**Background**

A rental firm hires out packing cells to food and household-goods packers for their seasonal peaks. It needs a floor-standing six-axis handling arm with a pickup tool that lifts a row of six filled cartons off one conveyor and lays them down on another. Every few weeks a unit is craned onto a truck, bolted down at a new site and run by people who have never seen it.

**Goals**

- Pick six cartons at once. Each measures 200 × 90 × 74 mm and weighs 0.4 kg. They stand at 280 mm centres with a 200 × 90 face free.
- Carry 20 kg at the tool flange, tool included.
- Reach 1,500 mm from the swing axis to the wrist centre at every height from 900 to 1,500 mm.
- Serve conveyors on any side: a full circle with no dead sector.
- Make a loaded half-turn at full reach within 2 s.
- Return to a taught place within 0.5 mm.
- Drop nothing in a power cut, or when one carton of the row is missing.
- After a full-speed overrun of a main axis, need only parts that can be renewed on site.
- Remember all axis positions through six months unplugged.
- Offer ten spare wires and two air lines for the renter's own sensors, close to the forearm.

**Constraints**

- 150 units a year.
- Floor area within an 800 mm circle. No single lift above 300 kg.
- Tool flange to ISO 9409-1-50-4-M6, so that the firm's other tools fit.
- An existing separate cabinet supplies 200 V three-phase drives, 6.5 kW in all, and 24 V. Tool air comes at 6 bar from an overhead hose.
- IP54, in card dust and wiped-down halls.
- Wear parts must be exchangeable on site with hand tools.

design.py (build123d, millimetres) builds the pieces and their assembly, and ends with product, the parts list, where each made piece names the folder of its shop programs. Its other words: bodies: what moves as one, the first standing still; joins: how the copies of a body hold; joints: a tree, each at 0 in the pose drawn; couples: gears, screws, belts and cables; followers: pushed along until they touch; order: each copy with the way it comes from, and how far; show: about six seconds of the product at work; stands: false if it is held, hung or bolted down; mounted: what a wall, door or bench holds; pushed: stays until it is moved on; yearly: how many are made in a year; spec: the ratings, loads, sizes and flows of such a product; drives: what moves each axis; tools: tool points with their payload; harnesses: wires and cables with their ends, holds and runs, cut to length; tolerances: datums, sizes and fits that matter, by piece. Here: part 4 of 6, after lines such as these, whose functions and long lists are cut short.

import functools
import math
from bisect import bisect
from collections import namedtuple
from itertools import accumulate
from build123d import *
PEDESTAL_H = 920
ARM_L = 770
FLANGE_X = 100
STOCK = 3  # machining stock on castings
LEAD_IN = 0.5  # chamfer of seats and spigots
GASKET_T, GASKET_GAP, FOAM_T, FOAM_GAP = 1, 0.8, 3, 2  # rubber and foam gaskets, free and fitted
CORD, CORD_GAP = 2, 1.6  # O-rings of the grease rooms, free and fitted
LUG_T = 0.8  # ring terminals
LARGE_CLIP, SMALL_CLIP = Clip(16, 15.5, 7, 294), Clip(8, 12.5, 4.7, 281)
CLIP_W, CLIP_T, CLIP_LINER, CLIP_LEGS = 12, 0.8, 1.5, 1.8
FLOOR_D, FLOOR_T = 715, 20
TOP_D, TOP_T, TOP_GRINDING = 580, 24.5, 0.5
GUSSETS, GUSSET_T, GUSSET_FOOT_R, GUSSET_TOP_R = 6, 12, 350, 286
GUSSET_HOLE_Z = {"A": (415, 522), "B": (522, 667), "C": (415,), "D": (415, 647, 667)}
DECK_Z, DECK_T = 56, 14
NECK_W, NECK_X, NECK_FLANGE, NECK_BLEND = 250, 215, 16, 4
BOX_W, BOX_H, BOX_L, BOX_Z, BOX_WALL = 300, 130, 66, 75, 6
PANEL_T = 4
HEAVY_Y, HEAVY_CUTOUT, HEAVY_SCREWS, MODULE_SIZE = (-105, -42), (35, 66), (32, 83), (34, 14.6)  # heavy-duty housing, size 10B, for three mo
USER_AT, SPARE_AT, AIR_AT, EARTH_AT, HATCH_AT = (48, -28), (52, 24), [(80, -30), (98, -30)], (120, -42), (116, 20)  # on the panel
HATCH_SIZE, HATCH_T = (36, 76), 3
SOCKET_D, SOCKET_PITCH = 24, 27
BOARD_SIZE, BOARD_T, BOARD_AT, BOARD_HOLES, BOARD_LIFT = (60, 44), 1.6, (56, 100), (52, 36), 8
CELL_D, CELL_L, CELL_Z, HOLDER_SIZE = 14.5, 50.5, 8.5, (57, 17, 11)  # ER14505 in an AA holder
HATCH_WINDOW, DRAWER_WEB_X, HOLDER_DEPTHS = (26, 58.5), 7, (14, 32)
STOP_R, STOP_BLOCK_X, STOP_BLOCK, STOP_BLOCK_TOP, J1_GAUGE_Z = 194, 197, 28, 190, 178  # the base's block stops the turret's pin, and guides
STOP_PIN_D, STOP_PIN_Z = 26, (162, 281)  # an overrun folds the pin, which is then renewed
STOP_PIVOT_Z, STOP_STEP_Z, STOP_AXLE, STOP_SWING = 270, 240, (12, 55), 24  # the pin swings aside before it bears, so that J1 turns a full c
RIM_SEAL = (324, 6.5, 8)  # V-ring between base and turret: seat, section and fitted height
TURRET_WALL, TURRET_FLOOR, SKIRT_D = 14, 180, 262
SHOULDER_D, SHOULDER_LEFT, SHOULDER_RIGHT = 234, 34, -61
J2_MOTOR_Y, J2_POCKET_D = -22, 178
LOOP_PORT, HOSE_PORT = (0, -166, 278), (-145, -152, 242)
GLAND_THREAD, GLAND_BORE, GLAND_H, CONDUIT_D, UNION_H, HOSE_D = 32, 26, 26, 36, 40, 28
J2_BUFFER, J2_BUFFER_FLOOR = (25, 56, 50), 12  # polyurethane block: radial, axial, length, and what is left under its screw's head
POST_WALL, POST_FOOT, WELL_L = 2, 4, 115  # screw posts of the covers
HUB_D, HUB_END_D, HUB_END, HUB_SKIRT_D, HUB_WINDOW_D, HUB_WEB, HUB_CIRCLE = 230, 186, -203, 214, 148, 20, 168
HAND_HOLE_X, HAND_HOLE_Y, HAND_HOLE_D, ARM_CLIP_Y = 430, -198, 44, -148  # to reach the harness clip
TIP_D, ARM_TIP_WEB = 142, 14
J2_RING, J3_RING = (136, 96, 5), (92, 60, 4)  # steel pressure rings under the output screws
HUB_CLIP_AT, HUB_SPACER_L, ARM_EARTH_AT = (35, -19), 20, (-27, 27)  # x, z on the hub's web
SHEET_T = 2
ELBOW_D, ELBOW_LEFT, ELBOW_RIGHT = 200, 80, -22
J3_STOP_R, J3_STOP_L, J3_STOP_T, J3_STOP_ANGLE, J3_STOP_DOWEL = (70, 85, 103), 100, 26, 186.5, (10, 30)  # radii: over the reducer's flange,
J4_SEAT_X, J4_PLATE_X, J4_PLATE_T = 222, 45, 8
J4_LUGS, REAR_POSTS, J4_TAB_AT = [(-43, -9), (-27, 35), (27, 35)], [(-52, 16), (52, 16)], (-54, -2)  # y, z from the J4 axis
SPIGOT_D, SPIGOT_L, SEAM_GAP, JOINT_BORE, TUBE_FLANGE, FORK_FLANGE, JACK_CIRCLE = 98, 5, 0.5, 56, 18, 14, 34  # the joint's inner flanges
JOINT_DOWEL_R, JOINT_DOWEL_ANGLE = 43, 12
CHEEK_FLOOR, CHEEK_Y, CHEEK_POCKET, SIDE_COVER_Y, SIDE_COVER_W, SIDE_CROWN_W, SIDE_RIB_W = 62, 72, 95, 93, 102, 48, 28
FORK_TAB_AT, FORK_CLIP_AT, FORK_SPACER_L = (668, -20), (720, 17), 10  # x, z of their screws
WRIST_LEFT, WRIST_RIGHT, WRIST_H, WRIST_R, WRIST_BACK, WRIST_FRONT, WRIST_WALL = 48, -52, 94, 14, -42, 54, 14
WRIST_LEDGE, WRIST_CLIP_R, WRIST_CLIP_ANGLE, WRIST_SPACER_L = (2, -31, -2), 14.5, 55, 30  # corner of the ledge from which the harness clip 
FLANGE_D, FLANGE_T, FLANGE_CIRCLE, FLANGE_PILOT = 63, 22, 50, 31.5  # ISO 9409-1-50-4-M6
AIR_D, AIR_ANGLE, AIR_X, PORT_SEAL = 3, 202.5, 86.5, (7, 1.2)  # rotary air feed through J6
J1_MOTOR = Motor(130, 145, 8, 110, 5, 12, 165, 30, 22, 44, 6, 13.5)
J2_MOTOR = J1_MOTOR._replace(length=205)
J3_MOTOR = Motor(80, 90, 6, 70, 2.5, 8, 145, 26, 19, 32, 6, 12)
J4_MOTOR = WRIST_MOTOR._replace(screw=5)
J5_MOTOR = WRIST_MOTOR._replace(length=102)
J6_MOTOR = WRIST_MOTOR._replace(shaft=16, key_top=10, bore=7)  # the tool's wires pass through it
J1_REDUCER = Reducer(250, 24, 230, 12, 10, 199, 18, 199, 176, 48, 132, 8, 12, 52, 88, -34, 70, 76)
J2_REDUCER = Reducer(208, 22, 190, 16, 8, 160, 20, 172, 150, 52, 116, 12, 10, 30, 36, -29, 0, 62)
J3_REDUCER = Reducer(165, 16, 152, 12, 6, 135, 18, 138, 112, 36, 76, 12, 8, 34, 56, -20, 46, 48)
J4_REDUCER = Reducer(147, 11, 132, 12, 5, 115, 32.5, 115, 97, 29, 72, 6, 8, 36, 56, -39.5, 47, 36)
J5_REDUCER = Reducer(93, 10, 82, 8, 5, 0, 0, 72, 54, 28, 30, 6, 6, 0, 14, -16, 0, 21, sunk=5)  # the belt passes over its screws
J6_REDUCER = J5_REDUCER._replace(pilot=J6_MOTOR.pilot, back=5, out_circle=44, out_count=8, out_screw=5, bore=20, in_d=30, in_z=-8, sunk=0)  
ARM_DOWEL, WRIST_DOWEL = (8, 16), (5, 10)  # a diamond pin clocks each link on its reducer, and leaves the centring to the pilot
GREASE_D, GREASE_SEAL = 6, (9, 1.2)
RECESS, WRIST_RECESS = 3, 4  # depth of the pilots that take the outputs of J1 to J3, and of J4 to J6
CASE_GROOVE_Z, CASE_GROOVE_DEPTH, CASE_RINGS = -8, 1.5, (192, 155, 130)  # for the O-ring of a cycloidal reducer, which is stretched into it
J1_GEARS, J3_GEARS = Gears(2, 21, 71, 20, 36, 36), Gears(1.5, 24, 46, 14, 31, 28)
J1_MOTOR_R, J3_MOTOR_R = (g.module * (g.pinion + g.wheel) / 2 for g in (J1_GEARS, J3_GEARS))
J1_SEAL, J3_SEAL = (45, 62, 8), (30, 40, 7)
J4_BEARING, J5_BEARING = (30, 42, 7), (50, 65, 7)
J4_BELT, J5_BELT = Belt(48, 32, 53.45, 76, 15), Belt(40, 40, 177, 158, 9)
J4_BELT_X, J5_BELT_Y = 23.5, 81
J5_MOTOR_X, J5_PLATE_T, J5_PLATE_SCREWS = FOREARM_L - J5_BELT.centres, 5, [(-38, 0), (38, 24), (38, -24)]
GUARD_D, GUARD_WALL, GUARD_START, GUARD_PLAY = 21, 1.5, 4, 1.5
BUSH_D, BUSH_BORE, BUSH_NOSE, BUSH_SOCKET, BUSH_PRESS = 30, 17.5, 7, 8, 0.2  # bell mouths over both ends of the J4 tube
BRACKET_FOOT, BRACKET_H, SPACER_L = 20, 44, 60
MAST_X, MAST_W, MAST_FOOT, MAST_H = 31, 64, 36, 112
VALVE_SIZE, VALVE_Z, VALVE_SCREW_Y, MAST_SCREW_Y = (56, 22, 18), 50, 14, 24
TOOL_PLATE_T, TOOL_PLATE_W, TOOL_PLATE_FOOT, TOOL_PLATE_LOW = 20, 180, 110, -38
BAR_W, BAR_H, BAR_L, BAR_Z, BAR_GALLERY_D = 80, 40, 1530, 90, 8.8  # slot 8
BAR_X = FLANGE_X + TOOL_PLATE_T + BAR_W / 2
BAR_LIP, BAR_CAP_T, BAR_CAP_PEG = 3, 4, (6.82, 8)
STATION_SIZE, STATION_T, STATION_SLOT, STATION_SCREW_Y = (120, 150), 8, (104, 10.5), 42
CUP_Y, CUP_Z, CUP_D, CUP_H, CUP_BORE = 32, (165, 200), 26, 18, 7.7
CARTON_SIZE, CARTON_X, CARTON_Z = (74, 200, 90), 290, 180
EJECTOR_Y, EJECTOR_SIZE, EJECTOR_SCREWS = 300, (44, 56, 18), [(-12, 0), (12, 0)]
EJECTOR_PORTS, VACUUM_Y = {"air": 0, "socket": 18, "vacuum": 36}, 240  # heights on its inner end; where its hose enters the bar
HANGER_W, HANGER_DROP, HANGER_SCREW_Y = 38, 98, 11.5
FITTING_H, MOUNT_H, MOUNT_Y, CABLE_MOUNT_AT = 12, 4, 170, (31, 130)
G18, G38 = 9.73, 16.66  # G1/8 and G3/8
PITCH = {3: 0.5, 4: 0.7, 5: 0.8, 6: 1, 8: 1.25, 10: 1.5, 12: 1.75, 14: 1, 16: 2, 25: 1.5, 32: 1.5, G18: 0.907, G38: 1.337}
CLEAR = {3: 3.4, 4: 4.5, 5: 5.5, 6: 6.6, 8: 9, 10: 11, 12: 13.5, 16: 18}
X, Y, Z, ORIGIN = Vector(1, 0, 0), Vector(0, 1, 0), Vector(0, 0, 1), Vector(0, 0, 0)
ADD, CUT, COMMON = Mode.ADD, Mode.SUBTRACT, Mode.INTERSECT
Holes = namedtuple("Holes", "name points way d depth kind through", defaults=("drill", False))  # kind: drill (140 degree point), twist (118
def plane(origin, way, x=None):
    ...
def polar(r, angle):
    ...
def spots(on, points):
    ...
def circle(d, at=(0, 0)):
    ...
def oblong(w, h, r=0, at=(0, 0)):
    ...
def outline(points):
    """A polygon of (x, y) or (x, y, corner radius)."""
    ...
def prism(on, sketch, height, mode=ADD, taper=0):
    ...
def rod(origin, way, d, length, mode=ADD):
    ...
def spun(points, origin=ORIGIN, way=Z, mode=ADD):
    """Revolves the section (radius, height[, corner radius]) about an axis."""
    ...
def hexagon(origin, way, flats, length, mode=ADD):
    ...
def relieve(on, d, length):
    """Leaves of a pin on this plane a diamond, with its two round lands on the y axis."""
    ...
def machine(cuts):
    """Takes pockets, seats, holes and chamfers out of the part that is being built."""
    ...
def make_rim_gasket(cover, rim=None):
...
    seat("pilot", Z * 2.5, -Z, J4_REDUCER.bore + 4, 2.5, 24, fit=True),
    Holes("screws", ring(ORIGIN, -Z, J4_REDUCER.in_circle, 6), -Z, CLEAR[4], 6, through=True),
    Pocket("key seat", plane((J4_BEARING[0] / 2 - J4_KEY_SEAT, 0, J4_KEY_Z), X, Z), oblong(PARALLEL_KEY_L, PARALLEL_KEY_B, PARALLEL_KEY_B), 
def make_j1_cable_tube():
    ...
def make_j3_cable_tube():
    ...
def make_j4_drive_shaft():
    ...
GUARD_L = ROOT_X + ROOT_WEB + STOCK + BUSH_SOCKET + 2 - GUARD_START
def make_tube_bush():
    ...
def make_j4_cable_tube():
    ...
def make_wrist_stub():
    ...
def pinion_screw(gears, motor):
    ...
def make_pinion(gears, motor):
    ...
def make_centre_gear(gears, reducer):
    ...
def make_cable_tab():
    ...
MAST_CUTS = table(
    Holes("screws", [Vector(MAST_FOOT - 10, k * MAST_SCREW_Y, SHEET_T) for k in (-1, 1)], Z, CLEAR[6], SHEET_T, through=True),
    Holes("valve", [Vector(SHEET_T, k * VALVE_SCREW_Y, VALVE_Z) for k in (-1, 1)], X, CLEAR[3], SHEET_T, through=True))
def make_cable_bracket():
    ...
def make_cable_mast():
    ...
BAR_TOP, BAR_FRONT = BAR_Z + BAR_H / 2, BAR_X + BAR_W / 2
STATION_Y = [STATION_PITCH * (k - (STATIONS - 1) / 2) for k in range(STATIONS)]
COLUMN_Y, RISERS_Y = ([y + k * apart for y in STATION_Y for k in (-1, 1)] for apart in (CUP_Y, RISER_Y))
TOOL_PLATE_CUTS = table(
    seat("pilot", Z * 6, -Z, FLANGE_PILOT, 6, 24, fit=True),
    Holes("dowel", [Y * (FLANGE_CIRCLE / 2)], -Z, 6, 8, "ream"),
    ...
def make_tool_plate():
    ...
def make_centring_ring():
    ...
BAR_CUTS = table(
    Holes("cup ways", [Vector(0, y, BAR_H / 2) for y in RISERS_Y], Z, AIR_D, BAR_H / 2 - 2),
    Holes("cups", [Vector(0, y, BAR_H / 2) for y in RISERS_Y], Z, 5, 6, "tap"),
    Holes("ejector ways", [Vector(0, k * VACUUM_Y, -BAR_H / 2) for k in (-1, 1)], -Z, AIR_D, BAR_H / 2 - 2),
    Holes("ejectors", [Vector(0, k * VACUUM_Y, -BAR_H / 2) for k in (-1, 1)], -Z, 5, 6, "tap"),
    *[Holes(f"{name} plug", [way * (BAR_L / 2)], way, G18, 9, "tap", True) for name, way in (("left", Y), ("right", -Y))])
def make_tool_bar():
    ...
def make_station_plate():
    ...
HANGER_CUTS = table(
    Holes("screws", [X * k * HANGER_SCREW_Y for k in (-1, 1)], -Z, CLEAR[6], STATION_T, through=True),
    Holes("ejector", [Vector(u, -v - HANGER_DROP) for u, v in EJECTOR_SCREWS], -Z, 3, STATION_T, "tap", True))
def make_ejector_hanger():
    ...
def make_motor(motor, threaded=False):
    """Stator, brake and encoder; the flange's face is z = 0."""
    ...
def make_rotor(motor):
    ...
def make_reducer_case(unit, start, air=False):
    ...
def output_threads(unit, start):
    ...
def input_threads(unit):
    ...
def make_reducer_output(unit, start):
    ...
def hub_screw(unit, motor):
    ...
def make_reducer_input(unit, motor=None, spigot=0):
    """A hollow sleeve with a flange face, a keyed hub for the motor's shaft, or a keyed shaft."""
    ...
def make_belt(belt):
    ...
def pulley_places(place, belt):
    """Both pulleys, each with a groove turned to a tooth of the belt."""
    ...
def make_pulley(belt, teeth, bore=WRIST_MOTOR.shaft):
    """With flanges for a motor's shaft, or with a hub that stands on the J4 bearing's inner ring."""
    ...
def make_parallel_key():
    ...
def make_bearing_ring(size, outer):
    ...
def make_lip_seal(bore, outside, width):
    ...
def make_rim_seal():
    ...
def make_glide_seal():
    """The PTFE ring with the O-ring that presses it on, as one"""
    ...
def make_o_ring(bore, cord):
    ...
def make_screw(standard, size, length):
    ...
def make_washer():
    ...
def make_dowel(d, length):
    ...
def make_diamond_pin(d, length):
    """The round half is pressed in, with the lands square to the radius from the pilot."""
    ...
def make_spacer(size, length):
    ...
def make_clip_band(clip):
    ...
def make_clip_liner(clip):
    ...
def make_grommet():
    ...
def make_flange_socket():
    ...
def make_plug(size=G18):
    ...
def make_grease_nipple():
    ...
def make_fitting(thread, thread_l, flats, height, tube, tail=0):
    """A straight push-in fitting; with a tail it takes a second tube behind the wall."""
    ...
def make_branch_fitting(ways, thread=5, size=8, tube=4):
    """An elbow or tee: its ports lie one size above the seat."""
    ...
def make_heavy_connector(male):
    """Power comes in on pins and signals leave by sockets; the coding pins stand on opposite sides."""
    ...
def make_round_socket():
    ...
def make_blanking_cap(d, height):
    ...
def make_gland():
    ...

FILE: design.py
def make_tie_mount():
    with BuildPart() as mount:
        prism(Plane.XY, oblong(13, 13, 1.5), 1)
        prism(Plane.XY, oblong(9, 4, 0.5), MOUNT_H)
        prism(Plane.XY.offset(1), oblong(5, 6), 1.8, CUT)
    return mount.part


def make_cell():
    with BuildPart() as cell:
        rod(ORIGIN, Z, CELL_D, CELL_L)
        fillet(cell.edges().filter_by(GeomType.CIRCLE), 1)
    return cell.part


def make_air_valve():
    length, width, height = VALVE_SIZE
    with BuildPart() as valve:
        prism(Plane.XY, oblong(length, width, 2), height)
        prism(plane((0, width / 2, height / 2), Y), oblong(20, height - 2, 2), 18)  # coil
        rod((-length / 2, 0, height / 2), X, 3, length, CUT)
        machine([Holes("screws", [Vector(k * VALVE_SCREW_Y, -6) for k in (-1, 1)], -Z, CLEAR[3], height, through=True)])
    return valve.part


def ejector_port(name):
    return Vector(-EJECTOR_SIZE[0] / 2, EJECTOR_PORTS[name], 0)


def make_ejector():
    """A slab with the nozzle at its foot and valves and switch over it: ports and socket on one end, the silencer on the other."""
    length, height, thickness = EJECTOR_SIZE
    side = Plane.XY.offset(-thickness / 2)
    with BuildPart() as ejector:
        prism(side, oblong(length, height, 2, (0, height / 2 - 10)), thickness)
        rod(X * (length / 2), X, 13, 16)
        for name, d in (("air", 4), ("socket", 8), ("vacuum", 4)):
            rod(ejector_port(name), X, d, 7, CUT)
        machine([Holes("screws", spots(side, EJECTOR_SCREWS), -Z, CLEAR[3], thickness, through=True)])
    return ejector.part


def make_slot_nut():
    half = [(3.9, 1.2), (3.9, 0), (6.75, 0), (6.75, -4), (4.4, -6.4)]
    with BuildPart() as nut:
        prism(Plane.YZ.offset(-11), outline(half + [(-y, z) for y, z in half[::-1]]), 22)
        rod(Z * 2, -Z, 6, 10, CUT)
    return nut.part


def make_bar_cap():
    with BuildPart() as cap:
        prism(Plane.XY, oblong(BAR_W, BAR_H, 3), BAR_CAP_T)
        for k in (-1, 1):
            rod(X * k * 20, -Z, *BAR_CAP_PEG)
        chamfer(cap.edges().group_by(Axis.Z)[0], LEAD_IN)
        relieve(plane(X * 20, -Z), *BAR_CAP_PEG)  # one peg centres the cap, and the other only clocks it
    return cap.part


STEM_FRONT, STEM_BACK = CARTON_X - BAR_FRONT - STATION_T - CUP_H, BAR_W / 2 + STATION_T - 8


def make_cup_stem():
    with BuildPart() as stem:
        spun([(2.5, -STEM_BACK), (4, -STEM_BACK), (4, -30), (5, -30), (5, 0), (6, 0), (6, 26), (4, 28), (4, STEM_FRONT + 5), (1.5, STEM_FRONT + 5), (1.5, 6 - STEM_BACK), (2.5, 6 - STEM_BACK)])
        for z, height in ((0, 5), (STEM_FRONT - 6, 6)):
            prism(Plane.XY.offset(z), Face(outline([polar(8, 60 * k) for k in range(6)]).outer_wire(), [circle(3).outer_wire()]), height)
    return stem.part


def make_nut(size, height, flats):
    with BuildPart() as nut:
        hexagon(ORIGIN, Z, flats, height)
        rod(ORIGIN, Z, size, height, CUT)
    return nut.part


def make_cup():
    r = CUP_D / 2
    with BuildPart() as cup:
        spun([(CUP_BORE / 2, 0), (7, 0), (7, 5), (r - 1, 9), (8, 13), (r, CUP_H), (r - 1.2, CUP_H), (6.4, 13), (r - 2.8, 9), (CUP_BORE / 2, 5)])
    return cup.part


def make_carton():
    with BuildPart() as carton:
        Box(*CARTON_SIZE)
        fillet(carton.edges(), 1.5)
    return carton.part


# ======================================================================== Where the pieces stand
def at(link, origin, way, x=None):
    return link * plane(origin, way, x).location


def heads(link, holes, grip=0):
    """A place over each hole, so far above its mouth."""
    return [at(link, p + holes.way * grip, holes.way) for p in holes.points]


def tails(link, holes, grip):
    """A place behind each hole, for what comes from the other side."""
    return [at(link, p - holes.way * grip, -holes.way) for p in holes.points]


def under(place):
    """A rubber gasket under a flat piece, at its free thickness."""
    return place * Pos(0, 0, -GASKET_GAP)


def on_rim(link, rim):
    """A foam gasket on its seat, at its free thickness."""
    return link * rim.location


def meshing(toward, axis, gears):
    """A pinion's +x, such that a gap faces its wheel."""
    return toward.rotate(Axis(ORIGIN, axis), 180 / gears.pinion)


FLIP = Rot(180, 0, 0)
TOP_PLATE = Pos(0, 0, PEDESTAL_H - TOP_T)
GUSSET_AT = [Rot(0, 0, 30 - 360 * k / GUSSETS) * Pos(0, GUSSET_T / 2, FLOOR_T) * Rot(90, 0, 0) for k in range(GUSSETS)]
BOX_AT = BASE * REAR_WALL.offset(GASKET_GAP).location
PANEL_AT = BOX_AT * Pos(0, 0, BOX_L + GASKET_GAP)
PANEL_FACE = BASE * PANEL.location
BOARD_PLACE = at(BASE, (NECK_X + BOARD_LIFT, *BOARD_AT), X)
DRAWER_AT = PANEL_FACE * Pos(*HATCH_AT, GASKET_GAP)
HOLDER_PLACES = [at(DRAWER_AT, (DRAWER_WEB_X, 0, -depth), -X, Y) for depth in HOLDER_DEPTHS]
BRACKET_AT = at(BASE, BASE_CUTS["bracket"].points[0] + Vector(SHEET_T, 8 - BRACKET_FOOT, 0), -X)
MAST_AT = TURRET * Pos(MAST_X, 0, TURRET_FLOOR + STOCK)
VALVE_AT = at(MAST_AT, (SHEET_T, 0, VALVE_Z + 6), X)
UNION_AT = at(TURRET, HOSE_PORT, -Y)
HUB_COVER_AT, ARM_COVER_AT = at(ARM, Y * (HUB_END - GASKET_GAP), -Y), ARM * ARM_HATCH.offset(GASKET_GAP).location
GLANDS = [at(TURRET, LOOP_PORT, -Y), HUB_COVER_AT * Pos(0, 0, PANEL_T)]
LINER_AT = at(BASE, BASE_CUTS["liner"].floor.origin, -Z)
J3_STOP_AT = ELBOW * J3_STOP.location
J2_BUFFER_PLACES = [at(TURRET, on.origin - on.x_dir * (J2_BUFFER[0] / 2), on.x_dir, on.z_dir) for on in J2_BUFFER_SEATS]
PORT_PLATE_AT, SERVICE_COVER_AT = (ELBOW * face.offset(GASKET_GAP).location for face in (PORT, SERVICE))
J4_PLATE_AT = at(ELBOW, on_j4(J4_PLATE_X - J4_PLATE_T), X)
J5_PLATE_AT = at(FOREARM, (J5_MOTOR_X, CHEEK_FLOOR, 0), Y)
STUB_AT = at(FOREARM, on_j5(-CHEEK_FLOOR - 5), Y)
COLLAR_AT = at(WRIST, X * COLLAR_X, X)
FLANGE_AT = at(TOOL, X * FLANGE_X, -X)
TOOL_PLATE_AT = at(TOOL, X * FLANGE_X, X)
BAR_AT = TOOL * Pos(BAR_X, 0, BAR_Z)

Drive = namedtuple("Drive", "motor unit case output input stator rotor case_start out_start")
J1_KEY, J3_KEY = meshing(X, Z, J1_GEARS), meshing(-J3_RADIAL, Y, J3_GEARS)
J1_PINION_AT, J3_PINION_AT = at(TURRET, (-J1_MOTOR_R, 0, SKIRT_Z - J1_REDUCER.in_z), Z, J1_KEY), at(ELBOW, J3_RADIAL * J3_MOTOR_R + Y * (ELBOW_RIGHT - J3_REDUCER.in_z), Y, J3_KEY)
J4_BELT_AT, J5_BELT_AT = at(ELBOW, on_j4(J4_BELT_X), -X, Vector(0, *J4_MOTOR_AT)), at(FOREARM, on_j5(J5_BELT_Y), Y, -X)
J4_PULLEYS, J5_PULLEYS = pulley_places(J4_BELT_AT, J4_BELT), pulley_places(J5_BELT_AT, J5_BELT)
J1 = Drive(J1_MOTOR, J1_REDUCER, at(TURRET, Z * SKIRT_Z, -Z), at(BASE, Z * SKIRT_Z, -Z), at(TURRET, Z * SKIRT_Z, -Z, -X), at(TURRET, J1_MOTOR_AT, -Z), at(TURRET, J1_MOTOR_AT, -Z, J1_KEY), 15, 22.5)
J2 = Drive(J2_MOTOR, J2_REDUCER, at(TURRET, on_j2(SHOULDER_RIGHT), -Y), at(ARM, Y * SHOULDER_RIGHT, -Y), at(TURRET, on_j2(SHOULDER_RIGHT), -Y),
           at(TURRET, on_j2(J2_MOTOR_Y), -Y, -Z), at(TURRET, on_j2(J2_MOTOR_Y), -Y), 11.25, 15)
J3 = Drive(J3_MOTOR, J3_REDUCER, at(ELBOW, Y * ELBOW_RIGHT, -Y), at(ARM, (ARM_L, ELBOW_RIGHT, 0), -Y), at(ELBOW, Y * ELBOW_RIGHT, -Y, J3_RADIAL),
           at(ELBOW, J3_MOTOR_FACE.origin, -Y, -J3_RADIAL), at(ELBOW, J3_MOTOR_FACE.origin, -Y, J3_KEY), 15, 15)
J4 = Drive(J4_MOTOR, J4_REDUCER, at(ELBOW, on_j4(J4_SEAT_X), X), at(FOREARM, X * J4_SEAT_X, X), J4_PULLEYS[0] * Pos(0, 0, J4_BELT_X - J4_SEAT_X) * FLIP,
           at(ELBOW, on_j4(J4_PLATE_X, *J4_MOTOR_AT), -X, J4_MOTOR_SIDE), J4_PULLEYS[1] * Pos(0, 0, J4_BELT_X - J4_PLATE_X), 15, 30)
J5 = Drive(J5_MOTOR, J5_REDUCER, at(FOREARM, on_j5(CHEEK_Y), -Y), at(WRIST, Y * CHEEK_Y, -Y), J5_PULLEYS[0] * Pos(0, 0, CHEEK_Y - J5_BELT_Y) * FLIP,
           at(FOREARM, (J5_MOTOR_X, CHEEK_FLOOR, 0), Y, -X), J5_PULLEYS[1] * Pos(0, 0, CHEEK_FLOOR - J5_BELT_Y), 22.5, 30)
J6 = Drive(J6_MOTOR, J6_REDUCER, at(WRIST, X * WRIST_FRONT, X), at(TOOL, X * WRIST_FRONT, X), at(WRIST, X * WRIST_FRONT, X),
           at(WRIST, X * J6_MOTOR_X, X, -Y), at(WRIST, X * J6_MOTOR_X, X), 0, 22.5)
DRIVES = [J1, J2, J3, J4, J5, J6]
J1_WHEEL_AT, J3_WHEEL_AT, J4_SHAFT_AT = (drive.input * Pos(0, 0, drive.unit.in_z) * FLIP for drive in (J1, J3, J4))

TAB_PLACES = [at(ELBOW, ELBOW_TAB_AT, Y, Vector(0.3, 0, 1)), at(J4_PLATE_AT, (*J4_TAB_AT, -SPACER_L), -Z, -Vector(J4_TAB_AT)),
              at(FOREARM, FORK_CUTS["tab"].points[0], -Y, Vector(-1, 0, 0.3))]
CLIPS = {  # size, body, and the place of its screw, with +x away from the bundle
    "turret": (LARGE_CLIP, "turret", at(TURRET, TURRET_CLIP_AT, Z)),
    "hub": (LARGE_CLIP, "lower arm", at(ARM, ARM_CUTS["spacer"].points[0] - Y * HUB_SPACER_L, -Y, -Z)),
    "arm": (LARGE_CLIP, "lower arm", at(ARM, ARM_CLIP_AT, -Y, -Z)),
    "fork": (SMALL_CLIP, "forearm", at(FOREARM, FORK_CUTS["spacer"].points[0] - Y * FORK_SPACER_L, -Y, -Z)),
    "wrist": (SMALL_CLIP, "wrist", at(WRIST, WRIST_CUTS["spacer"].points[0] - Y * WRIST_SPACER_L, -Y, -WRIST_CLIP_RADIAL)),
}
LARGE_CLIPS, SMALL_CLIPS = ([place * Pos(-clip.screw, 0) for clip, _, place in CLIPS.values() if clip is size] for size in (LARGE_CLIP, SMALL_CLIP))
BUSH_PLACES = [at(FOREARM, X * (GUARD_START - BUSH_NOSE), X), at(FOREARM, X * (GUARD_START + GUARD_L + BUSH_NOSE), -X)]
GROMMET_AT, FLANGE_SOCKET_AT = at(WRIST, X * (J6_MOTOR_X - J6_MOTOR.length), -X), heads(FLANGE_AT, FLANGE_CUTS["socket"])[0]
STEM_PLACES = [at(TOOL, (BAR_FRONT + STATION_T, y, z), X) for z in CUP_Z for y in COLUMN_Y]
STEM_ENDS = [place * Pos(0, 0, -STEM_BACK) * FLIP * Rot(0, 0, 90 * (-1) ** k) for k, place in enumerate(STEM_PLACES)]  # +y points out of the station
HANGER_PLACES = [at(TOOL, (BAR_FRONT, k * EJECTOR_Y, BAR_Z), X) for k in (-1, 1)]
EJECTOR_PLACES = [at(TOOL, (BAR_FRONT - EJECTOR_SIZE[2] / 2, k * EJECTOR_Y, BAR_Z - HANGER_DROP), X * k, Y * k) for k in (-1, 1)]
AIR_TEE_AT = at(TOOL_PLATE_AT, TOOL_PLATE_CUTS["tee"].points[0], Z, Y)
FRONT_SLOT = Holes("front slot", [Vector(BAR_FRONT, y + k * apart, BAR_Z) for y, apart in [*[(y, STATION_SCREW_Y) for y in STATION_Y], (-EJECTOR_Y, HANGER_SCREW_Y), (EJECTOR_Y, HANGER_SCREW_Y)] for k in (-1, 1)], X, 6, 0)
SLOT_NUTS = heads(TOOL, FRONT_SLOT, -BAR_LIP) + tails(TOOL_PLATE_AT, TOOL_PLATE_CUTS["bar screws"], -BAR_LIP)
OUTLETS = [(BASE, BASE_CUTS, "J1"), (ARM, ARM_CUTS, "J2"), (ARM, ARM_CUTS, "J3")]
PLUGS = (heads(MANIFOLD, MANIFOLD_CUTS["spare ports"]) + heads(TURRET, TURRET_CUTS["J1 grease"])[1:] + heads(ELBOW, ELBOW_CUTS["J3 grease"])[1:]
         + heads(BAR_AT, BAR_CUTS["left plug"]) + heads(BAR_AT, BAR_CUTS["right plug"]) + heads(TURRET, TURRET_CUTS["J2 grease"])[1:]
         + [heads(link, cuts[f"{axis} outlet plug"], -1)[0] for link, cuts, axis in OUTLETS]
         + [place for name, sunk in (("outer clamping hole", 3), ("inner clamping hole", 3), ("inner tip clamping holes", 6), ("outer tip clamping holes", 4)) for place in heads(ARM, ARM_CUTS[name], -sunk)])
ARM_DOWELS = [heads(link, cuts[f"{axis} dowel"], -ARM_DOWEL[1] / 2)[0] for link, cuts, axis in OUTLETS]
WRIST_DOWELS = [heads(link, holes, -WRIST_DOWEL[1] / 2)[0] * Rot(0, 0, angle) for link, holes, angle in (
    (FOREARM, TUBE_CUTS["J4 dowel"], 0), (FOREARM, TUBE_CUTS["fork dowel"], JOINT_DOWEL_ANGLE), (WRIST, WRIST_CUTS["J5 dowel"], 0), (FLANGE_AT, FLANGE_CUTS["J6 dowel"], 0))]
NIPPLES = heads(TURRET, TURRET_CUTS["J1 grease"])[:1] + heads(TURRET, TURRET_CUTS["J2 grease"])[:1] + heads(ELBOW, ELBOW_CUTS["J3 grease"])[:1]

BULKHEADS = heads(PANEL_AT, PANEL_CUTS["air"]) + heads(PORT_PLATE_AT, PORT_PLATE_CUTS["air"])
TIE_MOUNTS = [at(BAR_AT, (x, k * y, -BAR_H / 2), -Z, Y) for x, y in ((0, MOUNT_Y), CABLE_MOUNT_AT) for k in (-1, 1)]
STRAIGHTS = heads(BAR_AT, BAR_CUTS["cups"]) + heads(BAR_AT, BAR_CUTS["ejectors"]) + heads(WRIST, WRIST_CUTS["air"])
EARTHS = {"Panel": tails(PANEL_AT, PANEL_CUTS["earth"], PANEL_T)[0], "Base": heads(BASE, BASE_CUTS["earth"])[0], "Lower arm": at(ARM, ARM_CUTS["earth"].points[0], -Y, -X)}
O_RINGS = {  # bore, cord, places
    **{f"J{k} case O-ring": (drive.unit.pilot - 2 * CASE_GROOVE_DEPTH, CORD, [drive.case * Pos(0, 0, CASE_GROOVE_Z)]) for k, drive in enumerate(DRIVES[:3], 1)},
    **{name: (drives[0].motor.pilot - 2 * CORD, CORD, [drive.stator * Pos(0, 0, drive.motor.pilot_h + CORD_GAP / 2) for drive in drives])
       for name, drives in (("Motor O-ring", [J1, J2]), ("J3 motor O-ring", [J3]))},
    "J1 tube O-ring": (66, CORD, [BASE * Pos(0, 0, DECK_Z - CORD_GAP / 2)]),
    "J3 tube O-ring": (44, CORD, [at(ARM, (ARM_L, TIP_Y - CORD_GAP / 2, 0), Y)]),
    "Outlet O-ring": (GREASE_D, 1.5, [heads(link, cuts[f"{axis} outlet O-ring"], -GREASE_SEAL[1] / 2)[0] for link, cuts, axis in OUTLETS]),
    "Port O-ring": (4, 1.5, [heads(place, cuts["O-ring"], -PORT_SEAL[1] / 2)[0] for place, cuts in ((FLANGE_AT, FLANGE_CUTS), (WRIST, WRIST_CUTS), (COLLAR_AT, COLLAR_CUTS))]),
}

SCREWS = {  # what they hold: kind, body, places
    "manifold": ("Cap screw M6x35", "base", heads(MANIFOLD, MANIFOLD_CUTS["screws"])),
    "base": ("Cap screw M16x45", "base", heads(BASE, BASE_CUTS["bolts"], 3)),
    "liner": ("Countersunk screw M4x12", "base", heads(LINER_AT, LINER_CUTS["screws"])),
    "box": ("Cap screw M6x30", "base", heads(BASE, BASE_CUTS["box screws"], 22 + GASKET_GAP)),
    "bracket": ("Button screw M5x10", "base", heads(BASE, BASE_CUTS["bracket"], SHEET_T)),
    "board": ("Cap screw M3x6", "base", heads(BASE, BASE_CUTS["board spacers"], BOARD_LIFT + BOARD_T)),
    "base earth": ("Button screw M5x10", "base", [EARTHS["Base"] * Pos(0, 0, LUG_T)]),
    "panel": ("Cap screw M4x12", "base", heads(BOX_AT, BOX_CUTS["panel screws"], PANEL_T + GASKET_GAP)),
    "connectors": ("Cap screw M4x8", "base", heads(PANEL_AT, PANEL_CUTS["connectors"], 4)),
    "base socket": ("Cap screw M3x6", "base", heads(PANEL_AT, PANEL_CUTS["socket"], 3)),
    "battery drawer": ("Cap screw M3x8", "base", heads(PANEL_AT, PANEL_CUTS["hatch"], HATCH_T + GASKET_GAP)),
    "earth stud": ("Button screw M5x14", "base", [EARTHS["Panel"] * Pos(0, 0, LUG_T)]),
    "J1 output": ("Cap screw M12x35", "base", heads(J1.output, output_threads(J1.unit, J1.out_start), DECK_T)),
    "J1 case": ("Cap screw M10x40", "turret", heads(TURRET, TURRET_CUTS["J1 reducer screws"], J1.unit.flange)),
    "J1 gear": ("Cap screw M5x30", "J1 input", heads(J1.input, input_threads(J1.unit), J1_GEARS.width)),
    "J1 pinion": ("Set screw M5x6", "J1 rotor", heads(J1_PINION_AT, pinion_screw(J1_GEARS, J1.motor), 6 - (J1_GEARS.hub_d - J1.motor.shaft) / 2)),
    "J1 motor": ("Cap screw M8x22", "turret", heads(TURRET, TURRET_CUTS["J1 motor screws"], J1.motor.flange)),
    **{f"J2 buffer {k}": ("Cap screw M6x25", "turret", heads(place, J2_BUFFER_CUTS["screw"])) for k, place in enumerate(J2_BUFFER_PLACES, 1)},
    **{f"{name} clip": (f"Button screw M5x{8 if name == 'fork' else 10}", body, [place * Pos(0, 0, CLIP_LEGS)]) for name, (_, body, place) in CLIPS.items()},
    "mast": ("Cap screw M6x10", "turret", heads(TURRET, TURRET_CUTS["mast"], SHEET_T)),
    "valve": ("Cap screw M3x25", "turret", heads(MAST_AT, MAST_CUTS["valve"], VALVE_SIZE[2])),
    **{f"{side} lifting threads": ("Set screw M10x10", "turret", heads(TURRET, TURRET_CUTS[f"{side} lifting threads"])) for side in ("near", "far")},
    "turret dome": ("Cap screw M5x12", "turret", heads(TURRET, TURRET_CUTS["dome screws"], POST_FOOT)),
    "J2 case": ("Cap screw M8x35", "turret", heads(TURRET, TURRET_CUTS["J2 reducer screws"], J2.unit.flange)),
    **{f"J{k} hub": ("Set screw M5x6", f"J{k} rotor", heads(drive.input, hub_screw(drive.unit, drive.motor), 6 - (drive.unit.in_d - drive.motor.shaft) / 2)) for k, drive in ((2, J2), (6, J6))},
    "J2 motor": ("Cap screw M8x25", "turret", heads(TURRET, TURRET_CUTS["J2 motor screws"], J2.motor.flange)),
    "shoulder cap": ("Cap screw M4x10", "turret", heads(TURRET, TURRET_CUTS["cap screws"], POST_FOOT)),
    "J2 output": ("Cap screw M10x40", "lower arm", heads(J2.output, output_threads(J2.unit, J2.out_start), HUB_WEB + J2_RING[2])),
    "hub cover": ("Button screw M5x14", "lower arm", heads(ARM, ARM_CUTS["hub cover screws"], PANEL_T + GASKET_GAP)),
    "arm earth": ("Button screw M5x10", "lower arm", [EARTHS["Lower arm"] * Pos(0, 0, LUG_T)]),
    "arm cover": ("Cap screw M4x10", "lower arm", heads(ARM, ARM_CUTS["hatch screws"], SHEET_T + GASKET_GAP)),
    "J3 output": ("Cap screw M8x30", "lower arm", heads(J3.output, output_threads(J3.unit, J3.out_start), ARM_TIP_WEB + J3_RING[2])),
    "J3 case": ("Cap screw M6x30", "elbow", heads(ELBOW, ELBOW_CUTS["J3 reducer screws"], J3.unit.flange)),
    "J3 stop": ("Cap screw M8x35", "elbow", heads(J3_STOP_AT, J3_STOP_CUTS["screws"])),
    "J3 gear": ("Cap screw M4x25", "J3 input", heads(J3.input, input_threads(J3.unit), J3_GEARS.width)),
    "J3 pinion": ("Set screw M5x6", "J3 rotor", heads(J3_PINION_AT, pinion_screw(J3_GEARS, J3.motor), 6 - (J3_GEARS.hub_d - J3.motor.shaft) / 2)),
    "J3 motor": ("Cap screw M6x20", "elbow", heads(ELBOW, ELBOW_CUTS["J3 motor screws"], J3.motor.flange)),
    "elbow tab": ("Button screw M5x10", "elbow", [TAB_PLACES[0] * Pos(0, 0, SHEET_T)]),
    "elbow dome": ("Cap screw M4x10", "elbow", heads(ELBOW, ELBOW_CUTS["dome screws"], POST_FOOT)),
    "J4 case": ("Cap screw M5x25", "elbow", heads(ELBOW, ELBOW_CUTS["J4 reducer screws"], J4.unit.flange)),
    "J4 shaft": ("Cap screw M4x12", "J4 input", heads(J4.input, input_threads(J4.unit), 6)),
    "J4 motor, outer pair": ("Button screw M5x14", "elbow", heads(J4_PLATE_AT, J4_MOTOR_SCREWS)[2:]),
    "J4 motor, inner pair": ("Button screw M5x14", "elbow", heads(J4_PLATE_AT, J4_MOTOR_SCREWS)[:2]),
    "J4 plate": ("Cap screw M6x20", "elbow", heads(ELBOW, ELBOW_CUTS["plate screws"], J4_PLATE_T)),
    "J4 large pulley": ("Set screw M4x5", "J4 input", [at(J4_PULLEYS[0], Y * (J4_BEARING[0] / 2 + 5), Y)]),
    "J4 small pulley": ("Set screw M4x5", "J4 rotor", [at(J4_PULLEYS[1], Y * (J4.motor.shaft / 2 + 5), Y)]),
    "J4 tab": ("Button screw M5x10", "elbow", [TAB_PLACES[1] * Pos(0, 0, SHEET_T)]),
    "rear cover": ("Cap screw M5x12", "elbow", [at(J4_PLATE_AT, (*p, -POST_FOOT), -Z) for p in REAR_POSTS]),
    "port plate": ("Cap screw M4x12", "elbow", heads(ELBOW, ELBOW_CUTS["port screws"], PANEL_T + GASKET_GAP)),
    "elbow socket": ("Cap screw M3x6", "elbow", heads(PORT_PLATE_AT, PORT_PLATE_CUTS["socket"], 3)),
    "service cover": ("Cap screw M4x8", "elbow", heads(ELBOW, ELBOW_CUTS["service screws"], SHEET_T + GASKET_GAP)),
    "J4 output": ("Cap screw M8x25", "forearm", heads(J4.output, output_threads(J4.unit, J4.out_start), ROOT_WEB - WRIST_RECESS)),
    "fork": ("Cap screw M8x30", "forearm", heads(FOREARM, TUBE_CUTS["fork screws"], FORK_FLANGE)),
    "J5 case": ("Cap screw M5x12", "forearm", heads(FOREARM, FORK_CUTS["J5 reducer screws"], J5.unit.flange - J5.unit.sunk)),
    "J5 motor": ("Cap screw M4x12", "forearm", heads(J5_PLATE_AT, J5_PLATE_CUTS["motor screws"], J5.motor.flange)),
    "J5 plate": ("Cap screw M4x12", "forearm", heads(FOREARM, FORK_CUTS["plate screws"], J5_PLATE_T)),
    "J5 input pulley": ("Set screw M4x8", "J5 input", [at(J5_PULLEYS[0], Y * (J5.motor.shaft / 2 + 8), Y)]),
    "J5 motor pulley": ("Set screw M4x8", "J5 rotor", [at(J5_PULLEYS[1], Y * (J5.motor.shaft / 2 + 8), Y)]),
    "stub": ("Button screw M5x12", "forearm", heads(FOREARM, FORK_CUTS["stub screws"], 5)),
    "fork tab": ("Button screw M5x10", "forearm", [TAB_PLACES[2] * Pos(0, 0, SHEET_T)]),
    **{f"{side} cover": ("Cap screw M4x10", "forearm", heads(FOREARM, FORK_CUTS[f"{side} cover screws"], POST_FOOT)) for side in ("left", "right")},
    "J5 output": ("Cap screw M6x16", "wrist", heads(J5.output, output_threads(J5.unit, J5.out_start), WRIST_SIDE - WRIST_RECESS)),
    "J6 motor": ("Cap screw M4x16", "wrist", tails(WRIST, WRIST_CUTS["motor screws"], WRIST_WALL + J6.motor.flange)),
    "J6 case": ("Button screw M5x50", "wrist", heads(COLLAR_AT, COLLAR_CUTS["screws"])),
    "air plug": ("Set screw M4x3", "wrist", heads(COLLAR_AT, COLLAR_CUTS["plug"])),
    "wrist cover": ("Cap screw M3x10", "wrist", heads(WRIST, WRIST_CUTS["cover screws"], POST_FOOT)),
    "flange": ("Cap screw M5x20", "tool", heads(FLANGE_AT, FLANGE_CUTS["screws"])),
    "tool plate": ("Cap screw M6x30", "tool", heads(TOOL_PLATE_AT, TOOL_PLATE_CUTS["flange screws"])),
    "bar": ("Cap screw M6x30", "tool", tails(TOOL_PLATE_AT, TOOL_PLATE_CUTS["bar screws"], TOOL_PLATE_T)),
    "stations": ("Cap screw M6x20", "tool", heads(TOOL, FRONT_SLOT, STATION_T)),
    "ejectors": ("Cap screw M3x25", "tool", [place for hanger in HANGER_PLACES for place in heads(hanger, HANGER_CUTS["ejector"], EJECTOR_SIZE[2])]),
}
STANDARDS = {"Cap": "ISO4762", "Button": "ISO7380", "Countersunk": "ISO10642", "Set": "ISO4026"}


def copies(piece, places):
    return [place * piece for place in places]


def o_rings(name):
    bore, cord, places = O_RINGS[name]
    return copies(make_o_ring(bore, cord), places)


def screws(kind):
    size, length = map(int, kind.split(" M")[1].split("x"))
    return copies(make_screw(STANDARDS[kind.split()[0]], size, length), [place for name, _, places in SCREWS.values() if name == kind for place in places])


if __name__ == "__main__":
    assembly = Compound(children=[
        make_floor_plate(),  # Floor plate-1
        Pos(0, 0, FLOOR_T) * make_column(),  # Column-1
        *copies(make_gusset("A"), GUSSET_AT[3:]),  # Gusset A
        GUSSET_AT[2] * make_gusset("B"),  # Gusset B-1
        GUSSET_AT[1] * make_gusset("C"),  # Gusset C-1
        GUSSET_AT[0] * make_gusset("D"),  # Gusset D-1
        TOP_PLATE * make_top_plate(),  # Top plate-1
        MANIFOLD * make_manifold(),  # Manifold-1
        *copies(make_fitting(G18, 7, 14, 18, 8), heads(MANIFOLD, MANIFOLD_CUTS["outlets"]) + heads(MANIFOLD, MANIFOLD_CUTS["top port"])),  # Manifold outlet
        heads(MANIFOLD, MANIFOLD_CUTS["inlet"])[0] * make_branch_fitting([X], G18, 16, 10),  # Manifold inlet-1
        *copies(make_plug(), PLUGS),  # Plug
        *copies(make_grease_nipple(), NIPPLES),  # Grease nipple
        *copies(make_dowel(12, 30), heads(TOP_PLATE, TOP_CUTS["dowels"], -14)),  # Base dowel
        *copies(make_washer(), heads(BASE, BASE_CUTS["bolts"])),  # Base washer
        BASE * make_base(),  # Base-1
        LINER_AT * make_base_liner(),  # Base liner-1
        BASE * Pos(0, 0, TURRET_RIM - RIM_SEAL[2]) * make_rim_seal(),  # Rim seal-1
        *copies(make_diamond_pin(*ARM_DOWEL), ARM_DOWELS),  # Arm dowel
        *copies(make_diamond_pin(*WRIST_DOWEL), WRIST_DOWELS),  # Wrist dowel
        *copies(make_box_gasket(), [under(BOX_AT), under(PANEL_AT)]),  # Box gasket
        BOX_AT * make_connector_box(),  # Connector box-1
        PANEL_AT * make_panel(),  # Panel-1
        PANEL_FACE * Pos(HEAVY_Y[0], 0) * make_heavy_connector(True),  # Power connector-1
        PANEL_FACE * Pos(HEAVY_Y[1], 0) * make_heavy_connector(False),  # Signal connector-1
        *copies(make_round_socket(), [PANEL_FACE * Pos(*USER_AT), PORT_PLATE_AT * Pos(*PORT_SOCKET, PANEL_T)]),  # User socket
        PANEL_FACE * Pos(*SPARE_AT) * make_blanking_cap(SOCKET_D, 5),  # Blanking cap-1
        *copies(make_fitting(G18, 5, 13, 14, 6, 12), BULKHEADS),  # Air bulkhead
        PANEL_FACE * Pos(*EARTH_AT) * make_nut(5, 4.7, 8),  # Earth nut-1
        under(DRAWER_AT) * make_drawer_gasket(),  # Drawer gasket-1
        DRAWER_AT * make_battery_drawer(),  # Battery drawer-1
        *copies(make_spacer(3, BOARD_LIFT), heads(BASE, BASE_CUTS["board spacers"])),  # Board spacer
        BOARD_PLACE * make_battery_board(),  # Battery board-1
        *copies(make_cell(), [at(place, (-CELL_L / 2, 0, CELL_Z), X) for place in HOLDER_PLACES]),  # Backup cell
        *copies(make_cell_holder(), HOLDER_PLACES),  # Cell holder
        BRACKET_AT * make_cable_bracket(),  # Cable bracket-1
        BASE * Pos(0, 0, DECK_Z - J1_TUBE_SEAT) * make_j1_cable_tube(),  # J1 cable tube-1
        J1.stator * make_motor(J1.motor),  # J1 motor-1
        J1.rotor * make_rotor(J1.motor),  # J1 rotor-1
        J1.case * make_reducer_case(J1.unit, J1.case_start),  # J1 reducer case-1
        J1.output * make_reducer_output(J1.unit, J1.out_start),  # J1 reducer output-1
        J1.input * make_reducer_input(J1.unit, spigot=3),  # J1 reducer input-1
        J1_WHEEL_AT * make_centre_gear(J1_GEARS, J1.unit),  # J1 centre gear-1
        J1_PINION_AT * make_pinion(J1_GEARS, J1.motor),  # J1 pinion-1
        at(TURRET, Z * (TURRET_FLOOR - 2), -Z) * make_lip_seal(*J1_SEAL),  # J1 seal-1
        TURRET * make_turret(),  # Turret-1
        TURRET * Pos(STOP_R, 0, STOP_PIN_Z[0]) * make_stop_pin(),  # Stop pin-1
        at(TURRET, STOP_PIVOT - X * (STOP_AXLE[1] / 2), X) * make_dowel(*STOP_AXLE),  # Stop axle-1
        *copies(make_j2_buffer(), J2_BUFFER_PLACES),  # J2 buffer
        on_rim(TURRET, SEAM) * make_rim_gasket(TURRET_DOME),  # Turret dome gasket-1
        on_rim(TURRET, DOME_FRONT) * make_rim_gasket(TURRET_DOME, DOME_FRONT),  # Dome front gasket-1
        on_rim(TURRET, SHOULDER_CAP.rim) * make_rim_gasket(SHOULDER_CAP),  # Shoulder cap gasket-1
        TURRET * make_turret_dome(),  # Turret dome-1
        TURRET * make_shoulder_cap(),  # Shoulder cap-1
        MAST_AT * make_cable_mast(),  # Cable mast-1
        VALVE_AT * make_air_valve(),  # Air valve-1
        *copies(make_nut(3, 2.4, 5.5), tails(MAST_AT, MAST_CUTS["valve"], SHEET_T)),  # Valve nut
        *copies(make_gland(), GLANDS),  # Cable gland
        UNION_AT * make_fitting(25, 12, 34, UNION_H, HOSE_D, 20),  # Hose union-1
        J2.stator * make_motor(J2.motor),  # J2 motor-1
        J2.rotor * make_rotor(J2.motor),  # J2 rotor-1
        J2.case * make_reducer_case(J2.unit, J2.case_start),  # J2 reducer case-1
        J2.output * make_reducer_output(J2.unit, J2.out_start),  # J2 reducer output-1
        J2.input * make_reducer_input(J2.unit, J2.motor),  # J2 reducer input-1
        ARM * make_lower_arm(),  # Lower arm-1
        HUB_COVER_AT * make_hub_cover(),  # Hub cover-1
        under(HUB_COVER_AT) * make_hub_gasket(),  # Hub gasket-1
        HUB_COVER_AT * FLIP * make_nut(GLAND_THREAD, 4, 36),  # Gland nut-1
        ARM_COVER_AT * make_arm_cover(),  # Arm cover-1
        under(ARM_COVER_AT) * make_arm_gasket(),  # Arm gasket-1
        at(ARM, Y * (HUB_Y - HUB_WEB), -Y) * make_pressure_ring(J2.unit, J2_RING),  # J2 pressure ring-1
        at(ARM, (ARM_L, TIP_Y - ARM_TIP_WEB, 0), -Y) * make_pressure_ring(J3.unit, J3_RING),  # J3 pressure ring-1
        at(ARM, HAND_HOLE, -Y) * make_blanking_cap(HAND_HOLE_D, 3),  # Hand hole cap-1
        *copies(make_cable_tab(), TAB_PLACES),  # Cable tab

        *copies(make_clip_band(LARGE_CLIP), LARGE_CLIPS),  # Large clip
        *copies(make_clip_liner(LARGE_CLIP), LARGE_CLIPS),  # Large clip liner
        *copies(make_clip_band(SMALL_CLIP), SMALL_CLIPS),  # Small clip
        *copies(make_clip_liner(SMALL_CLIP), SMALL_CLIPS),  # Small clip liner
        heads(ARM, ARM_CUTS["spacer"])[0] * make_spacer(5, HUB_SPACER_L),  # Hub spacer-1
        heads(FOREARM, FORK_CUTS["spacer"])[0] * make_spacer(5, FORK_SPACER_L),  # Fork spacer-1
        heads(WRIST, WRIST_CUTS["spacer"])[0] * make_spacer(5, WRIST_SPACER_L),  # Wrist spacer-1
        at(ARM, (ARM_L, TIP_Y - J3_TUBE_SEAT, 0), Y) * make_j3_cable_tube(),  # J3 cable tube-1
        J3.stator * make_motor(J3.motor),  # J3 motor-1
        J3.rotor * make_rotor(J3.motor),  # J3 rotor-1
        J3.case * make_reducer_case(J3.unit, J3.case_start),  # J3 reducer case-1
        J3.output * make_reducer_output(J3.unit, J3.out_start),  # J3 reducer output-1
        J3.input * make_reducer_input(J3.unit, spigot=3),  # J3 reducer input-1
        J3_WHEEL_AT * make_centre_gear(J3_GEARS, J3.unit),  # J3 centre gear-1
        J3_PINION_AT * make_pinion(J3_GEARS, J3.motor),  # J3 pinion-1
        at(ELBOW, Y * (J3_ROOF + J3_SEAL[2]), -Y) * make_lip_seal(*J3_SEAL),  # J3 seal-1
        ELBOW * make_elbow_housing(),  # Elbow housing-1
        J3_STOP_AT * make_j3_stop(),  # J3 stop-1
        J3_STOP_AT * Pos(0, 0, J3_STOP_T) * make_j3_buffer(),  # J3 buffer-1
        *copies(make_dowel(*J3_STOP_DOWEL), heads(ELBOW, ELBOW_CUTS["stop dowels"], -ELBOW_CUTS["stop dowels"].depth)),  # Stop dowel
        on_rim(ELBOW, ELBOW_DOME.rim) * make_rim_gasket(ELBOW_DOME),  # Elbow dome gasket-1
        on_rim(ELBOW, REAR) * make_rim_gasket(REAR_COVER),  # Rear cover gasket-1
        under(PORT_PLATE_AT) * make_port_gasket(),  # Port gasket-1
        under(SERVICE_COVER_AT) * make_service_gasket(),  # Service gasket-1
        ELBOW * make_elbow_dome(),  # Elbow dome-1
        ELBOW * make_rear_cover(),  # Rear cover-1
        PORT_PLATE_AT * make_port_plate(),  # Port plate-1
        SERVICE_COVER_AT * make_service_cover(),  # Service cover-1
        J4.stator * make_motor(J4.motor, threaded=True),  # J4 motor-1
        J4.rotor * make_rotor(J4.motor),  # J4 rotor-1
        J4.case * make_reducer_case(J4.unit, J4.case_start),  # J4 reducer case-1
        J4.output * make_reducer_output(J4.unit, J4.out_start),  # J4 reducer output-1
        J4.input * make_reducer_input(J4.unit, spigot=2),  # J4 reducer input-1
        J4_PLATE_AT * make_j4_motor_plate(),  # J4 motor plate-1
        at(J4_PLATE_AT, J4_TAB_AT, -Z) * make_spacer(5, SPACER_L),  # Tab spacer-1
        J4_SHAFT_AT * make_j4_drive_shaft(),  # J4 drive shaft-1
        J4_SHAFT_AT * Pos(0, 0, J4_SHOULDER) * make_bearing_ring(J4_BEARING, True),  # J4 bearing outer ring-1
        J4_SHAFT_AT * Pos(0, 0, J4_SHOULDER) * make_bearing_ring(J4_BEARING, False),  # J4 bearing inner ring-1
        J4_SHAFT_AT * J4_SHAFT_CUTS["key seat"].floor.location * make_parallel_key(),  # J4 key-1
        J4_PULLEYS[0] * make_pulley(J4_BELT, J4_BELT.driven, J4_BEARING[0]),  # Large pulley-1
        J4_PULLEYS[1] * make_pulley(J4_BELT, J4_BELT.driver),  # J4 motor pulley-1
        *copies(make_pulley(J5_BELT, J5_BELT.driver), J5_PULLEYS),  # Small pulley
        J4_BELT_AT * make_belt(J4_BELT),  # J4 belt-1
        at(FOREARM, X * GUARD_START, X) * make_j4_cable_tube(),  # J4 cable tube-1
        *copies(make_tube_bush(), BUSH_PLACES),  # Tube bush
        FOREARM * make_forearm_tube(),  # Forearm tube-1
        FOREARM * make_fork(),  # Fork-1
        *copies(make_plug(G38), heads(FOREARM, FORK_CUTS["key ways"], -0.5)),  # Fork plug
        *copies(make_rim_gasket(SIDE_COVER), [on_rim(link, SIDE_COVER.rim) for link in (FOREARM, FOREARM * FLIP)]),  # Side cover gasket
        *copies(make_side_cover(), [FOREARM, FOREARM * FLIP]),  # Side cover
        J5.stator * make_motor(J5.motor),  # J5 motor-1
        J5.rotor * make_rotor(J5.motor),  # J5 rotor-1
        J5.case * make_reducer_case(J5.unit, J5.case_start),  # J5 reducer case-1
        J5.output * make_reducer_output(J5.unit, J5.out_start),  # J5 reducer output-1
        J5.input * make_reducer_input(J5.unit, J5.motor),  # J5 reducer input-1
        J5_PLATE_AT * make_j5_motor_plate(),  # J5 motor plate-1
        J5_BELT_AT * make_belt(J5_BELT),  # J5 belt-1
        STUB_AT * make_wrist_stub(),  # Wrist stub-1
        at(WRIST, Y * WRIST_RIGHT, Y) * make_bearing_ring(J5_BEARING, True),  # J5 bearing outer ring-1
        at(WRIST, Y * WRIST_RIGHT, Y) * make_bearing_ring(J5_BEARING, False),  # J5 bearing inner ring-1
        WRIST * make_wrist_body(),  # Wrist body-1
        on_rim(WRIST, WRIST_COVER.rim) * make_rim_gasket(WRIST_COVER),  # Wrist cover gasket-1
        WRIST * make_wrist_cover(),  # Wrist cover-1
        J6.stator * make_motor(J6.motor),  # J6 motor-1
        J6.rotor * make_rotor(J6.motor),  # J6 rotor-1
        J6.case * make_reducer_case(J6.unit, J6.case_start, air=True),  # J6 reducer case-1
        J6.output * make_reducer_output(J6.unit, J6.out_start),  # J6 reducer output-1
        J6.input * make_reducer_input(J6.unit, J6.motor),  # J6 reducer input-1
        *copies(make_tie_mount(), TIE_MOUNTS),  # Tie mount
        COLLAR_AT * make_air_collar(),  # Air collar-1
        *copies(make_glide_seal(), [COLLAR_AT * Pos(0, 0, z - 1) for z in GLIDE_Z]),  # Rotary seal
        FLANGE_AT * make_tool_flange(),  # Tool flange-1
        FLANGE_SOCKET_AT * make_flange_socket(),  # Flange socket-1
        GROMMET_AT * make_grommet(),  # Grommet-1
        TOOL_PLATE_AT * Pos(0, 0, -6) * make_centring_ring(),  # Centring ring-1
        TOOL_PLATE_AT * Pos(0, FLANGE_CIRCLE / 2, -7) * make_dowel(6, 14),  # Tool dowel-1
        TOOL_PLATE_AT * make_tool_plate(),  # Tool plate-1
        BAR_AT * make_tool_bar(),  # Tool bar-1
        *copies(make_slot_nut(), SLOT_NUTS),  # Slot nut
        *copies(make_bar_cap(), [at(BAR_AT, way * (BAR_L / 2), way) for way in (Y, -Y)]),  # Bar cap
        *copies(make_station_plate(), [at(TOOL, (BAR_FRONT, y, BAR_Z), X) for y in STATION_Y]),  # Station plate
        *copies(make_cup_stem(), STEM_PLACES),  # Cup stem
        *copies(make_nut(10, 5, 16), [place * Pos(0, 0, -STATION_T) * FLIP for place in STEM_PLACES]),  # Stem nut
        *copies(make_cup(), [place * Pos(0, 0, STEM_FRONT) for place in STEM_PLACES]),  # Suction cup
        *copies(make_branch_fitting([Y, -Y]), [*STEM_ENDS[:len(COLUMN_Y)], AIR_TEE_AT]),  # Tee fitting
        *copies(make_branch_fitting([Y]), STEM_ENDS[len(COLUMN_Y):]),  # Elbow fitting
        *copies(make_fitting(5, 4, 8, FITTING_H, 4), STRAIGHTS),  # Straight fitting
        *copies(make_ejector_hanger(), HANGER_PLACES),  # Ejector hanger
        *copies(make_ejector(), EJECTOR_PLACES),  # Ejector
        *copies(make_carton(), [TOOL * Pos(CARTON_X + CARTON_SIZE[0] / 2, y, CARTON_Z) for y in STATION_Y]),  # Carton
        *o_rings("J1 case O-ring"),  # J1 case O-ring
        *o_rings("J2 case O-ring"),  # J2 case O-ring
        *o_rings("J3 case O-ring"),  # J3 case O-ring
        *o_rings("Motor O-ring"),  # Motor O-ring
        *o_rings("J3 motor O-ring"),  # J3 motor O-ring
        *o_rings("J1 tube O-ring"),  # J1 tube O-ring
        *o_rings("J3 tube O-ring"),  # J3 tube O-ring
        *o_rings("Outlet O-ring"),  # Outlet O-ring
        *o_rings("Port O-ring"),  # Port O-ring
        *screws("Button screw M5x8"),  # Button screw M5x8
        *screws("Button screw M5x10"),  # Button screw M5x10
        *screws("Button screw M5x12"),  # Button screw M5x12
        *screws("Button screw M5x14"),  # Button screw M5x14
        *screws("Button screw M5x50"),  # Button screw M5x50
        *screws("Cap screw M3x6"),  # Cap screw M3x6
        *screws("Cap screw M3x8"),  # Cap screw M3x8
        *screws("Cap screw M3x10"),  # Cap screw M3x10
        *screws("Cap screw M3x25"),  # Cap screw M3x25
        *screws("Cap screw M4x8"),  # Cap screw M4x8
        *screws("Cap screw M4x10"),  # Cap screw M4x10
        *screws("Cap screw M4x12"),  # Cap screw M4x12
        *screws("Cap screw M4x16"),  # Cap screw M4x16
        *screws("Cap screw M4x25"),  # Cap screw M4x25
        *screws("Cap screw M5x12"),  # Cap screw M5x12
        *screws("Cap screw M5x20"),  # Cap screw M5x20
        *screws("Cap screw M5x25"),  # Cap screw M5x25
        *screws("Cap screw M5x30"),  # Cap screw M5x30
        *screws("Cap screw M6x10"),  # Cap screw M6x10
        *screws("Cap screw M6x16"),  # Cap screw M6x16
        *screws("Cap screw M6x20"),  # Cap screw M6x20
        *screws("Cap screw M6x25"),  # Cap screw M6x25
        *screws("Cap screw M6x30"),  # Cap screw M6x30
        *screws("Cap screw M6x35"),  # Cap screw M6x35
        *screws("Cap screw M8x22"),  # Cap screw M8x22
        *screws("Cap screw M8x25"),  # Cap screw M8x25
        *screws("Cap screw M8x30"),  # Cap screw M8x30
        *screws("Cap screw M8x35"),  # Cap screw M8x35
        *screws("Cap screw M10x40"),  # Cap screw M10x40
        *screws("Cap screw M12x35"),  # Cap screw M12x35
        *screws("Cap screw M16x45"),  # Cap screw M16x45
        *screws("Countersunk screw M4x12"),  # Countersunk screw M4x12
        *screws("Set screw M4x3"),  # Set screw M4x3
        *screws("Set screw M4x5"),  # Set screw M4x5
        *screws("Set screw M4x8"),  # Set screw M4x8
        *screws("Set screw M5x6"),  # Set screw M5x6
        *screws("Set screw M10x10"),  # Set screw M10x10
    ])


# ======================================================================== Pieces
def made(name, material, finish):
    return {name: {"folder": name.lower().replace(" ", "_"), "material": material, "finish": finish}}


def bought(name, what, material, finish, grams, *threads, **words):
    return {name: {"bought": what, "material": material, "finish": finish, "grams": grams, **({"threads": list(threads)} if threads else {}), **words}}


def thread(male, d, start, end, pitch=None):
    return {"male": male, "d": d, "pitch": pitch or PITCH[d], "from": list(start), "to": list(end)}


def tapped(holes):
    return [thread(False, holes.d, p, p - holes.way * holes.depth) for p in holes.points]


WHITE, GREY = "#eeeeec paint", "#c4c5c7 paint"
MADE = {
    ("mild steel S235", GREY): ["Floor plate", "Column", "Top plate", *[f"Gusset {kind}" for kind in GUSSET_HOLE_Z]],
    ("ductile iron", WHITE): ["Base", "Turret"],
    ("aluminium A356", WHITE): ["Connector box", "Lower arm", "Elbow housing", "Forearm tube", "Fork"],
    ("PC-ABS V0", WHITE): ["Turret dome", "Shoulder cap", "Elbow dome", "Rear cover", "Side cover", "Wrist cover"],
    ("PA12", "white plastic"): ["Battery drawer"],
    ("acetal (POM)", "white plastic"): ["Base liner", "Tube bush"],
    ("rubber NBR", "black rubber"): ["Box gasket", "Drawer gasket", "Port gasket", "Service gasket", "Hub gasket", "Arm gasket"],
    ("TPU", "white rubber"): ["J2 buffer", "J3 buffer"],
    ("foam", "grey foam"): [f"{name} gasket" for name in ("Turret dome", "Dome front", "Shoulder cap", "Elbow dome", "Rear cover", "Side cover", "Wrist cover")],  # closed-cell CR
    ("aluminium 5052-H32", WHITE): ["Hub cover", "Arm cover", "Service cover"],
    ("aluminium 6061-T6", WHITE): ["Wrist body"],
    ("aluminium 6061-T6", "anodised aluminium"): ["Manifold", "J4 motor plate", "Air collar", "Tool plate", "Station plate", "Ejector hanger", "J4 cable tube"],
    ("aluminium 6063-T6", "anodised aluminium"): ["Tool bar"],
    ("steel DC01", "zinc steel"): ["Cable bracket", "Cable mast", "Cable tab"],
    ("mild steel S235", "zinc steel"): ["Panel", "Port plate", "J5 motor plate"],
    ("steel C45", "blackened steel"): ["J1 cable tube", "J3 cable tube", "J4 drive shaft", "Wrist stub", "Centring ring", "J2 pressure ring", "J3 pressure ring"],
    ("alloy steel 42CrMo4", WHITE): ["J3 stop"],
    ("steel C45", "zinc steel"): ["Stop pin"],
    ("steel C45", "chrome"): ["Tool flange"],
    ("case-hardening steel 16MnCr5", "steel"): ["J1 centre gear", "J1 pinion", "J3 centre gear", "J3 pinion"],
    ("FR4", "green plastic"): ["Battery board"],
}
